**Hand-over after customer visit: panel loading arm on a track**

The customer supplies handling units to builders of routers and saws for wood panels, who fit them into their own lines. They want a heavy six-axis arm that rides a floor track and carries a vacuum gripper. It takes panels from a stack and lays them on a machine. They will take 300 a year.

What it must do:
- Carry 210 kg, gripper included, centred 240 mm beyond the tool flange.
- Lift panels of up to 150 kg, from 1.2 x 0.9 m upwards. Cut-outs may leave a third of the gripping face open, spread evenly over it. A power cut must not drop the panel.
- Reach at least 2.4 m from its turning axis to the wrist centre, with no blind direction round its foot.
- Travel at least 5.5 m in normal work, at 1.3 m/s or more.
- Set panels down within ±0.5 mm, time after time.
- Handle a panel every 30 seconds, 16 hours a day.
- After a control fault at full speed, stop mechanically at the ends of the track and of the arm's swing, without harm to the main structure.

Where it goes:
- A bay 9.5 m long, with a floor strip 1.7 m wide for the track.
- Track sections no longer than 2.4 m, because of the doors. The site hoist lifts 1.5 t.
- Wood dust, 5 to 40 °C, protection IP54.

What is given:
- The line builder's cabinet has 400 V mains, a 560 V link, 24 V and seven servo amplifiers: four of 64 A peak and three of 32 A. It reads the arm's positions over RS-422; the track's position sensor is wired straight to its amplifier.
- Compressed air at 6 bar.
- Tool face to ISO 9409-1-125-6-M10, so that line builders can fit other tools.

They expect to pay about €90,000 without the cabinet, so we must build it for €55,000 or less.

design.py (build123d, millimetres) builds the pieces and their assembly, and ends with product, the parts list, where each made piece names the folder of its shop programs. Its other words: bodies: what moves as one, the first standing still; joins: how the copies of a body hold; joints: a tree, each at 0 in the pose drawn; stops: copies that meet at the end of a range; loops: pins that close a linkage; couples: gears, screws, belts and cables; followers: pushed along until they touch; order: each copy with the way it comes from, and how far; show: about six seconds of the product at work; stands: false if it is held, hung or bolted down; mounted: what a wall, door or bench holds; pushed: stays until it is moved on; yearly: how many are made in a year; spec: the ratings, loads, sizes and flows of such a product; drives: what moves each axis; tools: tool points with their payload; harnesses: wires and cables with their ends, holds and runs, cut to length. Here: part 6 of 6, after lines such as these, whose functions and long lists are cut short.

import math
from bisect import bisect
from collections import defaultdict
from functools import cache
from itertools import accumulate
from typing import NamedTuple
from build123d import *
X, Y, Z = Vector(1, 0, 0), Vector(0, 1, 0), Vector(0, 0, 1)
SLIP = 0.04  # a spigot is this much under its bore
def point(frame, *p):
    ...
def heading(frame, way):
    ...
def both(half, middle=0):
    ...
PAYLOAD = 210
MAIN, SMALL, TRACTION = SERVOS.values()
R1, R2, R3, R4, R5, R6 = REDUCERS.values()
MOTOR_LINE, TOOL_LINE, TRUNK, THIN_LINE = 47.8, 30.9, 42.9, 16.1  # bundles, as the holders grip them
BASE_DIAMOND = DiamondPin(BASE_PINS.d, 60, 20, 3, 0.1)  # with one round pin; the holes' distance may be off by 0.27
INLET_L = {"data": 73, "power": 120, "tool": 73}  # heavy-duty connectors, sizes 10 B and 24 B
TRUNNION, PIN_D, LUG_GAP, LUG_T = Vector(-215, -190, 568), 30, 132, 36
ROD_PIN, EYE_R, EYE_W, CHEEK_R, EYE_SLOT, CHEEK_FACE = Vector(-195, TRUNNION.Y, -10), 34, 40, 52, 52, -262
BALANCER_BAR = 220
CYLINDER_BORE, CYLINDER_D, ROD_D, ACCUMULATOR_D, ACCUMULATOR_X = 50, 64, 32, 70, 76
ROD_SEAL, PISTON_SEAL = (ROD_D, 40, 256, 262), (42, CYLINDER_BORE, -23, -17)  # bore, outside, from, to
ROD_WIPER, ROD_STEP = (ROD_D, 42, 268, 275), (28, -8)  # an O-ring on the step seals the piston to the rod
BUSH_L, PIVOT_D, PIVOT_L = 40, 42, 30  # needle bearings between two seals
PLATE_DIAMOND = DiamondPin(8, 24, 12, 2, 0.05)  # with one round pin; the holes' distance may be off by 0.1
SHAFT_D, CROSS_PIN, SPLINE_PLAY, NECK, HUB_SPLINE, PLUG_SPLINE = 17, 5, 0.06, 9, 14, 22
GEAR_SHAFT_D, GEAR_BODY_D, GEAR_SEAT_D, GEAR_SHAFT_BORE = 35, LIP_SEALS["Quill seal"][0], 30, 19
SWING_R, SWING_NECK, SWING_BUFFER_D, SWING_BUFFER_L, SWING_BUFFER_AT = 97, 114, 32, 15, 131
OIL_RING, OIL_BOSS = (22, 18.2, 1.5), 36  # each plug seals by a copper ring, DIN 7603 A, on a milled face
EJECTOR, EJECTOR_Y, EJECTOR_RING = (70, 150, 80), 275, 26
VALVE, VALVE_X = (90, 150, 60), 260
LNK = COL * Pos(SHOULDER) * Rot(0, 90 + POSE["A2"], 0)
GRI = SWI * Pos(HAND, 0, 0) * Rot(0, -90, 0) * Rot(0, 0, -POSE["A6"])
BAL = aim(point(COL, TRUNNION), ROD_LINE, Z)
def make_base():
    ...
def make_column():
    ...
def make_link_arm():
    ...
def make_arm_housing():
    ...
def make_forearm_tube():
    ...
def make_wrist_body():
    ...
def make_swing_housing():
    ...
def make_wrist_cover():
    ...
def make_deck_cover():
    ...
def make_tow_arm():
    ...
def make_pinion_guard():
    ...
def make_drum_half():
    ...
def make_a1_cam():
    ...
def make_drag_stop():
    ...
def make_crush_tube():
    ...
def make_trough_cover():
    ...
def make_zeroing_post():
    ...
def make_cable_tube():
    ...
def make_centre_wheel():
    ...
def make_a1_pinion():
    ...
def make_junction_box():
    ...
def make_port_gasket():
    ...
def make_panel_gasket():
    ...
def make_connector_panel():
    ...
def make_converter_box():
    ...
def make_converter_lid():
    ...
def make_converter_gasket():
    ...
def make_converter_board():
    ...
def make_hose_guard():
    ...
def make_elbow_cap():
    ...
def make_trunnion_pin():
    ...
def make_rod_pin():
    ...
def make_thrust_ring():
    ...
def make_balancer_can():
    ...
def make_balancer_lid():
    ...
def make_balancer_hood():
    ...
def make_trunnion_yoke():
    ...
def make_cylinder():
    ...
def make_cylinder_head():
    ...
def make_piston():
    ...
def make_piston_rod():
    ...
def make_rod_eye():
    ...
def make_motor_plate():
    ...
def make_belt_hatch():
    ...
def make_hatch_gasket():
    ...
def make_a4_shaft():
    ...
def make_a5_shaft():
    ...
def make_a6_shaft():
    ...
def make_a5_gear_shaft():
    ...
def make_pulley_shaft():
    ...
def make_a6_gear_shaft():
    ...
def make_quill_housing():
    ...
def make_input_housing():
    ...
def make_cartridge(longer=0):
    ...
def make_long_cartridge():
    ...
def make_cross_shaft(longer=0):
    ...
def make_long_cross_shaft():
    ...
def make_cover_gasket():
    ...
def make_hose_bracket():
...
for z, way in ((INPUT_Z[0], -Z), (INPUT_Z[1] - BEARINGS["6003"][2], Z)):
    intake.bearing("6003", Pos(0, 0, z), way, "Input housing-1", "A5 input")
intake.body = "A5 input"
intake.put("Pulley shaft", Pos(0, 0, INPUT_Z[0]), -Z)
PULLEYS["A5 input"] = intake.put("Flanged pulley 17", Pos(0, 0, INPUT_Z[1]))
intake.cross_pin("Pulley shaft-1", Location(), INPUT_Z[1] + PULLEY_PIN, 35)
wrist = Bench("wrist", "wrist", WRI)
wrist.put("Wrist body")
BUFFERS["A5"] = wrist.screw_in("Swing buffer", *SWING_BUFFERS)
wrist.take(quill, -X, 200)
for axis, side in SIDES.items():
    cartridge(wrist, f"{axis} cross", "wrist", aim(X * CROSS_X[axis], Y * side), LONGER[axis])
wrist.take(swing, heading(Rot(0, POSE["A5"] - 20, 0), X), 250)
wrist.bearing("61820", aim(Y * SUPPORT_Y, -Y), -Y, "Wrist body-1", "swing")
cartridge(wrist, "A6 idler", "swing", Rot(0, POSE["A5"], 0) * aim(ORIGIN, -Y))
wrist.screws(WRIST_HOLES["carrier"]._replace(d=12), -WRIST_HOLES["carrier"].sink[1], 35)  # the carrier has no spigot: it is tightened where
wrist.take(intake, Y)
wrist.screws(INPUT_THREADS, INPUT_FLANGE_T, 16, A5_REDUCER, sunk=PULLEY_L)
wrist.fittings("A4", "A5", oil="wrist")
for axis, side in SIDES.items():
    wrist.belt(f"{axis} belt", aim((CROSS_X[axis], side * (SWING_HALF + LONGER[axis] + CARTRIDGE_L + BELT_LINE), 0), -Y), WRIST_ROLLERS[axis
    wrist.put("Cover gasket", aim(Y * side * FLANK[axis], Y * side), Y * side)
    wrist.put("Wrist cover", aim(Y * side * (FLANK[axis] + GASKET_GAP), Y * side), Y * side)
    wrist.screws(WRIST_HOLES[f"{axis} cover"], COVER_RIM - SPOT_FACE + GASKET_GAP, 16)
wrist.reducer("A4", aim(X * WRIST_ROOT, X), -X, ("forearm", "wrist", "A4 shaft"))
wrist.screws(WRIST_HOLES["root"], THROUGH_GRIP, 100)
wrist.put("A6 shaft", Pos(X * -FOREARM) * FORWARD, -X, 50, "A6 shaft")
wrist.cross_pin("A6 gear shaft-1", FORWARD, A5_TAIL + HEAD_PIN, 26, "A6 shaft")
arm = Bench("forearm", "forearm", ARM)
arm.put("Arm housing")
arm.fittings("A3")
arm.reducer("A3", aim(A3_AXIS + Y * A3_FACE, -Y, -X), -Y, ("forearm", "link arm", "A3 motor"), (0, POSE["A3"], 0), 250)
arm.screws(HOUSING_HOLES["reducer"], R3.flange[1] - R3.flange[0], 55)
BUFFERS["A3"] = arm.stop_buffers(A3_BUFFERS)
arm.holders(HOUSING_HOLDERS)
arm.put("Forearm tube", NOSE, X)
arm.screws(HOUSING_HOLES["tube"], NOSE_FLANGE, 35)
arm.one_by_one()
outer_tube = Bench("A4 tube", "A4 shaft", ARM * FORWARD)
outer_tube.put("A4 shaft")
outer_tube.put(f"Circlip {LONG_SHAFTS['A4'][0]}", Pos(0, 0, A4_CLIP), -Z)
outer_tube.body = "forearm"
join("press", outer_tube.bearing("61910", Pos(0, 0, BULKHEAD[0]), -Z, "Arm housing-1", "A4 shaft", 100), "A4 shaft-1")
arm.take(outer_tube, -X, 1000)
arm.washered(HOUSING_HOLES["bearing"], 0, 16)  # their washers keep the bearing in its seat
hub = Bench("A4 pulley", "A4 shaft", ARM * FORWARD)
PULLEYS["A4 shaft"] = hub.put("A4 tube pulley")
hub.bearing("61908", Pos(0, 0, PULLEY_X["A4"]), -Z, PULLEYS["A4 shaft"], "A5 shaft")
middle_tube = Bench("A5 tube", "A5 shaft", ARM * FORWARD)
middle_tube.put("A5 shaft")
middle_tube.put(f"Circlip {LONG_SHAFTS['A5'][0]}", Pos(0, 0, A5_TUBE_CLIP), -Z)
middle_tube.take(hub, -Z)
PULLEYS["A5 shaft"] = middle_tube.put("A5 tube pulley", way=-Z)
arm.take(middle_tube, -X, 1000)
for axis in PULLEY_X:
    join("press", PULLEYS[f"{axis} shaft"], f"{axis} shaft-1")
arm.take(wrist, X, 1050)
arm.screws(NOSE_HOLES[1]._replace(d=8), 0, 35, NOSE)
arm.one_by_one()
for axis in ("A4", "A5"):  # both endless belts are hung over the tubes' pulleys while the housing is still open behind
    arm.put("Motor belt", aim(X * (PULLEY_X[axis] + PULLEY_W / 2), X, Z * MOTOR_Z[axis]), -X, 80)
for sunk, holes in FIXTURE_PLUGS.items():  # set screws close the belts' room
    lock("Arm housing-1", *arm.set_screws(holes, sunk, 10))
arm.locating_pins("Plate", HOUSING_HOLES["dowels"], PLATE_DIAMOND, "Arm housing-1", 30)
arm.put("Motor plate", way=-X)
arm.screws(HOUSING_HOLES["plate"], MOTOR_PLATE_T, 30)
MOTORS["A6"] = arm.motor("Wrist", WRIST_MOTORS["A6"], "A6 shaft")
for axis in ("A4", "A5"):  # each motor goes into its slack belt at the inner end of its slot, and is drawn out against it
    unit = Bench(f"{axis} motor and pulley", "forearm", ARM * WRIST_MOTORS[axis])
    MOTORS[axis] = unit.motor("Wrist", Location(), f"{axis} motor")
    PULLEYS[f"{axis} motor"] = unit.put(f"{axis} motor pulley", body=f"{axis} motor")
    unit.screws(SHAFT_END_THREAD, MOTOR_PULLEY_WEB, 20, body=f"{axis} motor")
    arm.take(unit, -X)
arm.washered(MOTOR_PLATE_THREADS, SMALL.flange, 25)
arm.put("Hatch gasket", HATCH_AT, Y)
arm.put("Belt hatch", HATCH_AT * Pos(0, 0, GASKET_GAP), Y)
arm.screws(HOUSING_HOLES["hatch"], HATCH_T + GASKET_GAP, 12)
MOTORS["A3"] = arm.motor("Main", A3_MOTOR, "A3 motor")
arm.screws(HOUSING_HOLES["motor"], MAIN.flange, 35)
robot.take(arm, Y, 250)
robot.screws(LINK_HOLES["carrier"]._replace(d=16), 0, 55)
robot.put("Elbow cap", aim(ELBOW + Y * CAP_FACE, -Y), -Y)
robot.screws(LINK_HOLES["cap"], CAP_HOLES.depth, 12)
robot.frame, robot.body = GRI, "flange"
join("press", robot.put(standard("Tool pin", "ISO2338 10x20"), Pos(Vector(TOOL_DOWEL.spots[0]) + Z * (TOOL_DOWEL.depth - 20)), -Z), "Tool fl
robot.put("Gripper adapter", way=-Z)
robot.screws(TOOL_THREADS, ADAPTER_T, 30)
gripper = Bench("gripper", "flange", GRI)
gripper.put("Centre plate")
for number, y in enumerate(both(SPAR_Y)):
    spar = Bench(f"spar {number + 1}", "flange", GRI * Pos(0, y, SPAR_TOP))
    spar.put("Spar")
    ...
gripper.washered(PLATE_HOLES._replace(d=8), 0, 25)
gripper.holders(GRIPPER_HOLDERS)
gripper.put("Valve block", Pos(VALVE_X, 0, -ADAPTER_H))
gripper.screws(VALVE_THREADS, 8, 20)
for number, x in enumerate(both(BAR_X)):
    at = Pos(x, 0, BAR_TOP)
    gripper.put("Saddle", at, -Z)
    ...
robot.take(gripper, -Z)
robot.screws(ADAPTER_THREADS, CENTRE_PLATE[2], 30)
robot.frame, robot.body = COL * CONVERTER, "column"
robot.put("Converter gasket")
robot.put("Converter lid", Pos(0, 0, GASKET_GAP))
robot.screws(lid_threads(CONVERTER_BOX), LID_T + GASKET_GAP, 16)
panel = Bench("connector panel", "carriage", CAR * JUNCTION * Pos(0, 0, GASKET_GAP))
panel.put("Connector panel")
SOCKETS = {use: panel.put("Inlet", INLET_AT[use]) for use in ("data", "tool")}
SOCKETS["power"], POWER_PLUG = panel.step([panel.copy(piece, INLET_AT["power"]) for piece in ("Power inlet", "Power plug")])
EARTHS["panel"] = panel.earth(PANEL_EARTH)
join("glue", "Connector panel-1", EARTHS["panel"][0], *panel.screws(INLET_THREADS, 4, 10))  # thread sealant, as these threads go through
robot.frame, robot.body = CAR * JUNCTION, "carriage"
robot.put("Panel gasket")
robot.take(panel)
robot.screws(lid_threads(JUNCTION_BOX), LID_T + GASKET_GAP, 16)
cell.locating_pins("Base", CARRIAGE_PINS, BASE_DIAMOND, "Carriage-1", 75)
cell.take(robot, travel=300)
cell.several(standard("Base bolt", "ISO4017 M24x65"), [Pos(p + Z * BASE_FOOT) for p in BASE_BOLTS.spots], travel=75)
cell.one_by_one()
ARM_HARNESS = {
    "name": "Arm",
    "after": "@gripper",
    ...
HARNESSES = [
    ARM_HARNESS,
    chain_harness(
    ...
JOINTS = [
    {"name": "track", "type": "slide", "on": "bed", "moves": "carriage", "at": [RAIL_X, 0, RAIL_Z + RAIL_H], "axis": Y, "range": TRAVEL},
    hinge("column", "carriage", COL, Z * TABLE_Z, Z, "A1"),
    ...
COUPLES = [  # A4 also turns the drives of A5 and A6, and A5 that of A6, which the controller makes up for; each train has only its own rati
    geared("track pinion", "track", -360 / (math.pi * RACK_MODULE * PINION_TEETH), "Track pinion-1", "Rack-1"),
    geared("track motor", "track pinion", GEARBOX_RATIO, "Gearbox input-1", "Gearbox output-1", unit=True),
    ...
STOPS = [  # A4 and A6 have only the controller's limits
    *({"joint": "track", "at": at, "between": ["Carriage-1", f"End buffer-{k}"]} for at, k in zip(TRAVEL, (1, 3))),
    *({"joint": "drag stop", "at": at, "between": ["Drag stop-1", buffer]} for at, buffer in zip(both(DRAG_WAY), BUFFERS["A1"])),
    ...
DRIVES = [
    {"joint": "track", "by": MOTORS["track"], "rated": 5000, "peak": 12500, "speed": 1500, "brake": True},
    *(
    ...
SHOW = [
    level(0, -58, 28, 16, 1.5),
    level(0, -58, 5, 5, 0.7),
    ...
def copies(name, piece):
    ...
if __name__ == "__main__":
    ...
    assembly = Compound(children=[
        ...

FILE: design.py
        *copies("Zeroing cartridge", make_zeroing_cartridge()),  # Zeroing cartridge
        *copies("Felt pinion axle", make_felt_axle()),  # Felt pinion axle
        *copies("Felt pinion", make_felt_pinion()),  # Felt pinion
        *copies("Pinion guard", make_pinion_guard()),  # Pinion guard
        *copies("Hose holder", make_holder(THIN_LINE)),  # Hose holder
        *copies("Deck cover", make_deck_cover()),  # Deck cover
        *copies("Tow arm", make_tow_arm()),  # Tow arm
        *copies("Chain upper run", make_chain_run(True)),  # Chain upper run
        *copies("Column", make_column()),  # Column
        *copies("Oil plug", make_oil_plug()),  # Oil plug
        *copies("Oil plug ring", make_round(*OIL_RING[:2], 0, OIL_RING[2])),  # Oil plug ring
        *copies("Tube seal", make_lip_seal("Tube seal")),  # Tube seal
        *copies("A1 reducer case", make_reducer_case(R1)),  # A1 reducer case
        *copies("A1 reducer carrier", make_reducer_carrier(R1)),  # A1 reducer carrier
        *copies("A1 reducer input", make_reducer_input(R1)),  # A1 reducer input
        *copies("A1 reducer bearing", make_reducer_bearing(R1)),  # A1 reducer bearing
        *copies("O-ring 411x3", make_o_ring(411, 3)),  # O-ring 411x3
        *copies("Centre wheel", make_centre_wheel()),  # Centre wheel
        *copies("A1 cam", make_a1_cam()),  # A1 cam
        *copies("Stop buffer", make_stop_buffer()),  # Stop buffer
        *copies("Trunk holder", make_holder(TRUNK)),  # Trunk holder
        *copies("Motor conduit holder", make_holder(MOTOR_LINE)),  # Motor conduit holder
        *copies("Tool conduit holder", make_holder(TOOL_LINE)),  # Tool conduit holder
        *copies("O-ring 105x2.5", make_o_ring(105, 2.5)),  # O-ring 105x2.5
        *copies("Cable tube", make_cable_tube()),  # Cable tube
        *copies("Base", make_base()),  # Base
        *copies("Crush tube", make_crush_tube()),  # Crush tube
        *copies("Drag stop", make_drag_stop()),  # Drag stop
        *copies("Trough cover", make_trough_cover()),  # Trough cover
        *copies("Zeroing post", make_zeroing_post()),  # Zeroing post
        *copies("Base pin", make_round(16, 0, 0, 60)),  # Base pin
        *copies("Base diamond pin", make_diamond_pin(BASE_DIAMOND)),  # Base diamond pin
        *copies("Base bolt", make_base_bolt()),  # Base bolt
        *copies("Drum half", make_drum_half()),  # Drum half
        *copies("Port gasket", make_port_gasket()),  # Port gasket
        *copies("Junction box", make_junction_box()),  # Junction box
        *copies("Cable entry", make_cable_entry()),  # Cable entry
        *copies("Panel gasket", make_panel_gasket()),  # Panel gasket
        *copies("Connector panel", make_connector_panel()),  # Connector panel
        *copies("Inlet", make_inlet(INLET_L["data"])),  # Inlet
        *copies("Power inlet", make_power_inlet()),  # Power inlet
        *copies("Power plug", make_power_plug()),  # Power plug
        *copies("Link arm", make_link_arm()),  # Link arm
        *copies("A2 reducer case", make_reducer_case(R2)),  # A2 reducer case
        *copies("A2 reducer carrier", make_reducer_carrier(R2)),  # A2 reducer carrier
        *copies("A2 reducer input", make_reducer_input(R2)),  # A2 reducer input
        *copies("A2 reducer bearing", make_reducer_bearing(R2)),  # A2 reducer bearing
        *copies("O-ring 330x3", make_o_ring(330, 3)),  # O-ring 330x3
        *copies("Core plug", make_core_plug()),  # Core plug
        *copies("Main motor case", make_servo_case(MAIN)),  # Main motor case
        *copies("Main motor rotor", make_servo_rotor(MAIN)),  # Main motor rotor
        *copies("Main motor stator", make_servo_stator(MAIN)),  # Main motor stator
        *copies("Main motor brake", make_servo_brake(MAIN)),  # Main motor brake
        *copies("Main motor resolver", make_servo_resolver(MAIN)),  # Main motor resolver
        *copies("O-ring 136x2.5", make_o_ring(136, 2.5)),  # O-ring 136x2.5
        *copies("Cylinder head", make_cylinder_head()),  # Cylinder head
        *copies("Rod seal", make_round(ROD_SEAL[1], ROD_D - 1, 0, 5.8)),  # Rod seal
        *copies("Rod bush", make_round(ROD_SEAL[1], ROD_D + SLIP, 0, BUSH_L)),  # Rod bush
        *copies("O-ring 53x2.5", make_o_ring(53, 2.5)),  # O-ring 53x2.5
        *copies("Rod wiper", make_round(ROD_WIPER[1], ROD_D - 0.6, 0, 7)),  # Rod wiper
        *copies("Piston rod", make_piston_rod()),  # Piston rod
        *copies("O-ring 28x2.5", make_o_ring(28, 2.5)),  # O-ring 28x2.5
        *copies("Piston", make_piston()),  # Piston
        *copies("Piston seal", make_round(CYLINDER_BORE + 1.2, PISTON_SEAL[0], 0, 5.8)),  # Piston seal
        *copies("Cylinder", make_cylinder()),  # Cylinder
        *copies("Trunnion yoke", make_trunnion_yoke()),  # Trunnion yoke
        *copies("Accumulator", make_accumulator()),  # Accumulator
        *copies("Gallery plug", make_set_screw(10, 8)),  # Gallery plug
        *copies("Balancer can", make_balancer_can()),  # Balancer can
        *copies("Balancer lid", make_balancer_lid()),  # Balancer lid
        *copies("Balancer hood", make_balancer_hood()),  # Balancer hood
        *copies("Filling valve", make_fitting(10, 9, 18, 26)),  # Filling valve
        *copies("Gauge", make_fitting(10, 9, 40, 24)),  # Gauge
        *copies("Pivot seal", make_lip_seal("Pivot seal")),  # Pivot seal
        *copies("Pivot bearing", make_round(PIVOT_D, PIN_D + 0.02, 0, PIVOT_L)),  # Pivot bearing
        *copies("Rod eye", make_rod_eye()),  # Rod eye
        *copies("Thrust ring", make_thrust_ring()),  # Thrust ring
        *copies("Trunnion pin", make_trunnion_pin()),  # Trunnion pin
        *copies("Grease nipple", make_grease_nipple()),  # Grease nipple
        *copies("Hose guard", make_hose_guard()),  # Hose guard
        *copies("A1 pinion", make_a1_pinion()),  # A1 pinion
        *copies("Converter box", make_converter_box()),  # Converter box
        *copies("Sealing washer", make_round(12, 8.2, 0, 1)),  # Sealing washer
        *copies("Standoff", make_standoff()),  # Standoff
        *copies("Converter board", make_converter_board()),  # Converter board
        *copies("Gland", make_gland()),  # Gland
        *copies("Rod pin", make_rod_pin()),  # Rod pin
        *copies("Swing housing", make_swing_housing()),  # Swing housing
        *copies("A5 reducer case", make_reducer_case(R5)),  # A5 reducer case
        *copies("A5 reducer carrier", make_reducer_carrier(R5)),  # A5 reducer carrier
        *copies("A5 reducer input", make_reducer_input(R5)),  # A5 reducer input
        *copies("A5 reducer bearing", make_reducer_bearing(R5)),  # A5 reducer bearing
        *copies("O-ring 181x3", make_o_ring(181, 3)),  # O-ring 181x3
        *copies("A6 reducer case", make_reducer_case(R6)),  # A6 reducer case
        *copies("A6 reducer carrier", make_reducer_carrier(R6)),  # A6 reducer carrier
        *copies("A6 reducer input", make_reducer_input(R6)),  # A6 reducer input
        *copies("A6 reducer bearing", make_reducer_bearing(R6)),  # A6 reducer bearing
        *copies("O-ring 155x3", make_o_ring(155, 3)),  # O-ring 155x3
        *copies("Right mitre gear 17", make_mitre_gear(SHAFT_D)),  # Right mitre gear 17
        *copies("Spring pin 5x40", make_spring_pin(5, 40)),  # Spring pin 5x40
        *copies("Hose bracket", make_hose_bracket()),  # Hose bracket
        *copies("Tool flange", make_tool_flange()),  # Tool flange
        *copies("Quill housing", make_quill_housing()),  # Quill housing
        *copies("O-ring 63x3", make_o_ring(63, 3)),  # O-ring 63x3
        *copies("Quill seal", make_lip_seal("Quill seal")),  # Quill seal
        *copies("Bearing 6006 outer", make_bearing_ring("6006", False)),  # Bearing 6006 outer
        *copies("Bearing 6006 inner", make_bearing_ring("6006", True)),  # Bearing 6006 inner
        *copies("A5 gear shaft", make_a5_gear_shaft()),  # A5 gear shaft
        *copies("Right mitre gear 30", make_mitre_gear(GEAR_SEAT_D)),  # Right mitre gear 30
        *copies("Circlip 30", make_circlip(30)),  # Circlip 30
        *copies("Gear shaft seal", make_lip_seal("Gear shaft seal")),  # Gear shaft seal
        *copies("Bearing 61807 outer", make_bearing_ring("61807", False)),  # Bearing 61807 outer
        *copies("Bearing 61807 inner", make_bearing_ring("61807", True)),  # Bearing 61807 inner
        *copies("Bearing 6803 outer", make_bearing_ring("6803", False)),  # Bearing 6803 outer
        *copies("Bearing 6803 inner", make_bearing_ring("6803", True)),  # Bearing 6803 inner
        *copies("A6 gear shaft", make_a6_gear_shaft()),  # A6 gear shaft
        *copies("Bearing 6003 outer", make_bearing_ring("6003", False)),  # Bearing 6003 outer
        *copies("Bearing 6003 inner", make_bearing_ring("6003", True)),  # Bearing 6003 inner
        *copies("Input housing", make_input_housing()),  # Input housing
        *copies("Pulley shaft", make_pulley_shaft()),  # Pulley shaft
        *copies("Flanged pulley 17", make_pulley(True)),  # Flanged pulley 17
        *copies("Spring pin 5x35", make_spring_pin(5, 35)),  # Spring pin 5x35
        *copies("Spring pin 5x26", make_spring_pin(5, 26)),  # Spring pin 5x26
        *copies("Wrist body", make_wrist_body()),  # Wrist body
        *copies("Swing buffer", make_fitting(8, 11, SWING_BUFFER_D, SWING_BUFFER_L, 3)),  # Swing buffer
        *copies("Long cartridge", make_long_cartridge()),  # Long cartridge
        *copies("Cross shaft seal", make_lip_seal("Cross shaft seal")),  # Cross shaft seal
        *copies("Long cross shaft", make_long_cross_shaft()),  # Long cross shaft
        *copies("Mitre gear 17", make_mitre_gear(SHAFT_D)),  # Mitre gear 17
        *copies("Plain pulley 17", make_pulley(False)),  # Plain pulley 17
        *copies("Cartridge", make_cartridge()),  # Cartridge
        *copies("Cross shaft", make_cross_shaft()),  # Cross shaft
        *copies("Bearing 61820 outer", make_bearing_ring("61820", False)),  # Bearing 61820 outer
        *copies("Bearing 61820 inner", make_bearing_ring("61820", True)),  # Bearing 61820 inner
        *copies("Tension roller", make_tension_roller()),  # Tension roller
        *copies("A5 belt", make_belt(*BELTS["A5 belt"])),  # A5 belt
        *copies("Cover gasket", make_cover_gasket()),  # Cover gasket
        *copies("Wrist cover", make_wrist_cover()),  # Wrist cover
        *copies("A6 belt", make_belt(*BELTS["A6 belt"])),  # A6 belt
        *copies("A4 reducer case", make_reducer_case(R4)),  # A4 reducer case
        *copies("A4 reducer carrier", make_reducer_carrier(R4)),  # A4 reducer carrier
        *copies("A4 reducer input", make_reducer_input(R4)),  # A4 reducer input
        *copies("A4 reducer bearing", make_reducer_bearing(R4)),  # A4 reducer bearing
        *copies("Arm housing", make_arm_housing()),  # Arm housing
        *copies("A3 reducer case", make_reducer_case(R3)),  # A3 reducer case
        *copies("A3 reducer carrier", make_reducer_carrier(R3)),  # A3 reducer carrier
        *copies("A3 reducer input", make_reducer_input(R3)),  # A3 reducer input
        *copies("A3 reducer bearing", make_reducer_bearing(R3)),  # A3 reducer bearing
        *copies("O-ring 257x3", make_o_ring(257, 3)),  # O-ring 257x3
        *copies("Forearm tube", make_forearm_tube()),  # Forearm tube
        *copies("A4 shaft", make_a4_shaft()),  # A4 shaft
        *copies("Circlip 50", make_circlip(50)),  # Circlip 50
        *copies("Bearing 61910 outer", make_bearing_ring("61910", False)),  # Bearing 61910 outer

        *copies("Bearing 61910 inner", make_bearing_ring("61910", True)),  # Bearing 61910 inner
        *copies("Washer M8", make_washer(8)),  # Washer M8
        *copies("A4 tube pulley", make_tube_pulley("A4")),  # A4 tube pulley
        *copies("Bearing 61908 outer", make_bearing_ring("61908", False)),  # Bearing 61908 outer
        *copies("Bearing 61908 inner", make_bearing_ring("61908", True)),  # Bearing 61908 inner
        *copies("A5 shaft", make_a5_shaft()),  # A5 shaft
        *copies("Circlip 40", make_circlip(40)),  # Circlip 40
        *copies("A5 tube pulley", make_tube_pulley("A5")),  # A5 tube pulley
        *copies("A6 shaft", make_a6_shaft()),  # A6 shaft
        *copies("Plate pin", make_round(8, 0, 0, 24)),  # Plate pin
        *copies("Plate diamond pin", make_diamond_pin(PLATE_DIAMOND)),  # Plate diamond pin
        *copies("Motor plate", make_motor_plate()),  # Motor plate
        *copies("Wrist motor case", make_servo_case(SMALL)),  # Wrist motor case
        *copies("Wrist motor rotor", make_servo_rotor(SMALL)),  # Wrist motor rotor
        *copies("Wrist motor stator", make_servo_stator(SMALL)),  # Wrist motor stator
        *copies("Wrist motor brake", make_servo_brake(SMALL)),  # Wrist motor brake
        *copies("Wrist motor resolver", make_servo_resolver(SMALL)),  # Wrist motor resolver
        *copies("A4 motor pulley", make_motor_pulley("A4")),  # A4 motor pulley
        *copies("Motor belt", make_belt(*BELTS["Motor belt"])),  # Motor belt
        *copies("A5 motor pulley", make_motor_pulley("A5")),  # A5 motor pulley
        *copies("Hatch gasket", make_hatch_gasket()),  # Hatch gasket
        *copies("Belt hatch", make_belt_hatch()),  # Belt hatch
        *copies("Elbow cap", make_elbow_cap()),  # Elbow cap
        *copies("Tool pin", make_round(10, 0, 0, 20)),  # Tool pin
        *copies("Gripper adapter", make_gripper_adapter()),  # Gripper adapter
        *copies("Centre plate", make_centre_plate()),  # Centre plate
        *copies("Spar", make_spar()),  # Spar
        *copies("Slot nut", make_slot_nut()),  # Slot nut
        *copies("Valve block", make_air_block(VALVE)),  # Valve block
        *copies("Saddle", make_saddle()),  # Saddle
        *copies("Suction bar", make_suction_bar()),  # Suction bar
        *copies("Foam face", make_foam_face()),  # Foam face
        *copies("Cap gasket", make_cap_gasket()),  # Cap gasket
        *copies("Bar cap", make_bar_cap()),  # Bar cap
        *copies("O-ring 26x2.5", make_o_ring(26, 2.5)),  # O-ring 26x2.5
        *copies("Ejector", make_air_block(EJECTOR)),  # Ejector
        *copies("Hose fitting", make_hose_fitting()),  # Hose fitting
        *copies("Converter gasket", make_converter_gasket()),  # Converter gasket
        *copies("Converter lid", make_converter_lid()),  # Converter lid
        *copies("Screw M12x30", make_screw(12, 30)),  # Screw M12x30
        *copies("Screw M10x50", make_screw(10, 50)),  # Screw M10x50
        *copies("Screw M6x16", make_screw(6, 16)),  # Screw M6x16
        *copies("Screw M6x12", make_screw(6, 12)),  # Screw M6x12
        *copies("Screw M6x70", make_screw(6, 70)),  # Screw M6x70
        *copies("Screw M12x35", make_screw(12, 35)),  # Screw M12x35
        *copies("Screw M16x50", make_screw(16, 50)),  # Screw M16x50
        *copies("Set screw M8x12", make_set_screw(8, 12)),  # Set screw M8x12
        *copies("Screw M10x30", make_screw(10, 30)),  # Screw M10x30
        *copies("Screw M10x35", make_screw(10, 35)),  # Screw M10x35
        *copies("Screw M10x25", make_screw(10, 25)),  # Screw M10x25
        *copies("Screw M8x40", make_screw(8, 40)),  # Screw M8x40
        *copies("Screw M16x65", make_screw(16, 65)),  # Screw M16x65
        *copies("Screw M16x90", make_screw(16, 90)),  # Screw M16x90
        *copies("Screw M6x35", make_screw(6, 35)),  # Screw M6x35
        *copies("Screw M6x20", make_screw(6, 20)),  # Screw M6x20
        *copies("Screw M8x30", make_screw(8, 30)),  # Screw M8x30
        *copies("Screw M16x55", make_screw(16, 55)),  # Screw M16x55
        *copies("Screw M8x20", make_screw(8, 20)),  # Screw M8x20
        *copies("Screw M5x16", make_screw(5, 16)),  # Screw M5x16
        *copies("Screw M4x10", make_screw(4, 10)),  # Screw M4x10
        *copies("Screw M4x16", make_screw(4, 16)),  # Screw M4x16
        *copies("Screw M12x65", make_screw(12, 65)),  # Screw M12x65
        *copies("Screw M8x180", make_screw(8, 180)),  # Screw M8x180
        *copies("Screw M4x8", make_screw(4, 8)),  # Screw M4x8
        *copies("Screw M8x16", make_screw(8, 16)),  # Screw M8x16
        *copies("Set screw M8x10", make_set_screw(8, 10)),  # Set screw M8x10
        *copies("Screw M3x6", make_screw(3, 6)),  # Screw M3x6
        *copies("Screw M10x45", make_screw(10, 45)),  # Screw M10x45
        *copies("Screw M8x50", make_screw(8, 50)),  # Screw M8x50
        *copies("Screw M8x25", make_screw(8, 25)),  # Screw M8x25
        *copies("Screw M6x50", make_screw(6, 50)),  # Screw M6x50
        *copies("Screw M12x100", make_screw(12, 100)),  # Screw M12x100
        *copies("Screw M12x55", make_screw(12, 55)),  # Screw M12x55
        *copies("Screw M8x35", make_screw(8, 35)),  # Screw M8x35
        *copies("Set screw M10x10", make_set_screw(10, 10)),  # Set screw M10x10
        *copies("Screw M5x12", make_screw(5, 12)),  # Screw M5x12
        *copies("Screw M5x20", make_screw(5, 20)),  # Screw M5x20
    ])  # fmt: skip

product = {
    "name": "Six-axis 210 kg arm on a linear track, with a vacuum gripper",
    "yearly": 300,
    "pieces": PIECES,
    "bodies": BODIES,
    "joins": JOINS,
    "joints": JOINTS,
    "stops": STOPS,
    "loops": [{"between": ["piston rod", "link arm"], "at": point(LNK, ROD_PIN), "axis": heading(LNK, Y)}],
    "couples": COUPLES,
    "followers": [{"joint": "drag stop", "between": ["Drag stop-1", "A1 cam-1"], "pushed": True}],
    "drives": DRIVES,
    "tools": [{"on": "Tool flange-1", "at": point(GRI, 0, 0, -240), "payload_kg": PAYLOAD}],  # the rating; in work the gripper takes 40 kg of it
    "harnesses": HARNESSES,
    "order": cell.steps,
    "show": SHOW,
    "stands": False,
    "mounted": floor_plates,
    # The arm weighs 1070 kg; 1600 kg for the track and 40 kg for the gripper are estimates.
    "spec": {
        "grams": 2710000,
        "volts": 400,
        "mates": [["Tool flange-1", "PCD 125"]],
        "loads": [{"in": "Cylinder-1", "bar": BALANCER_BAR}],
        "flows": [{"of": "oil", "bar": BALANCER_BAR, "in": point(BAL, 20, 0, 150), "out": point(BAL, x, 0, 100), "bore": 6} for x in both(ACCUMULATOR_X)],
    },
}
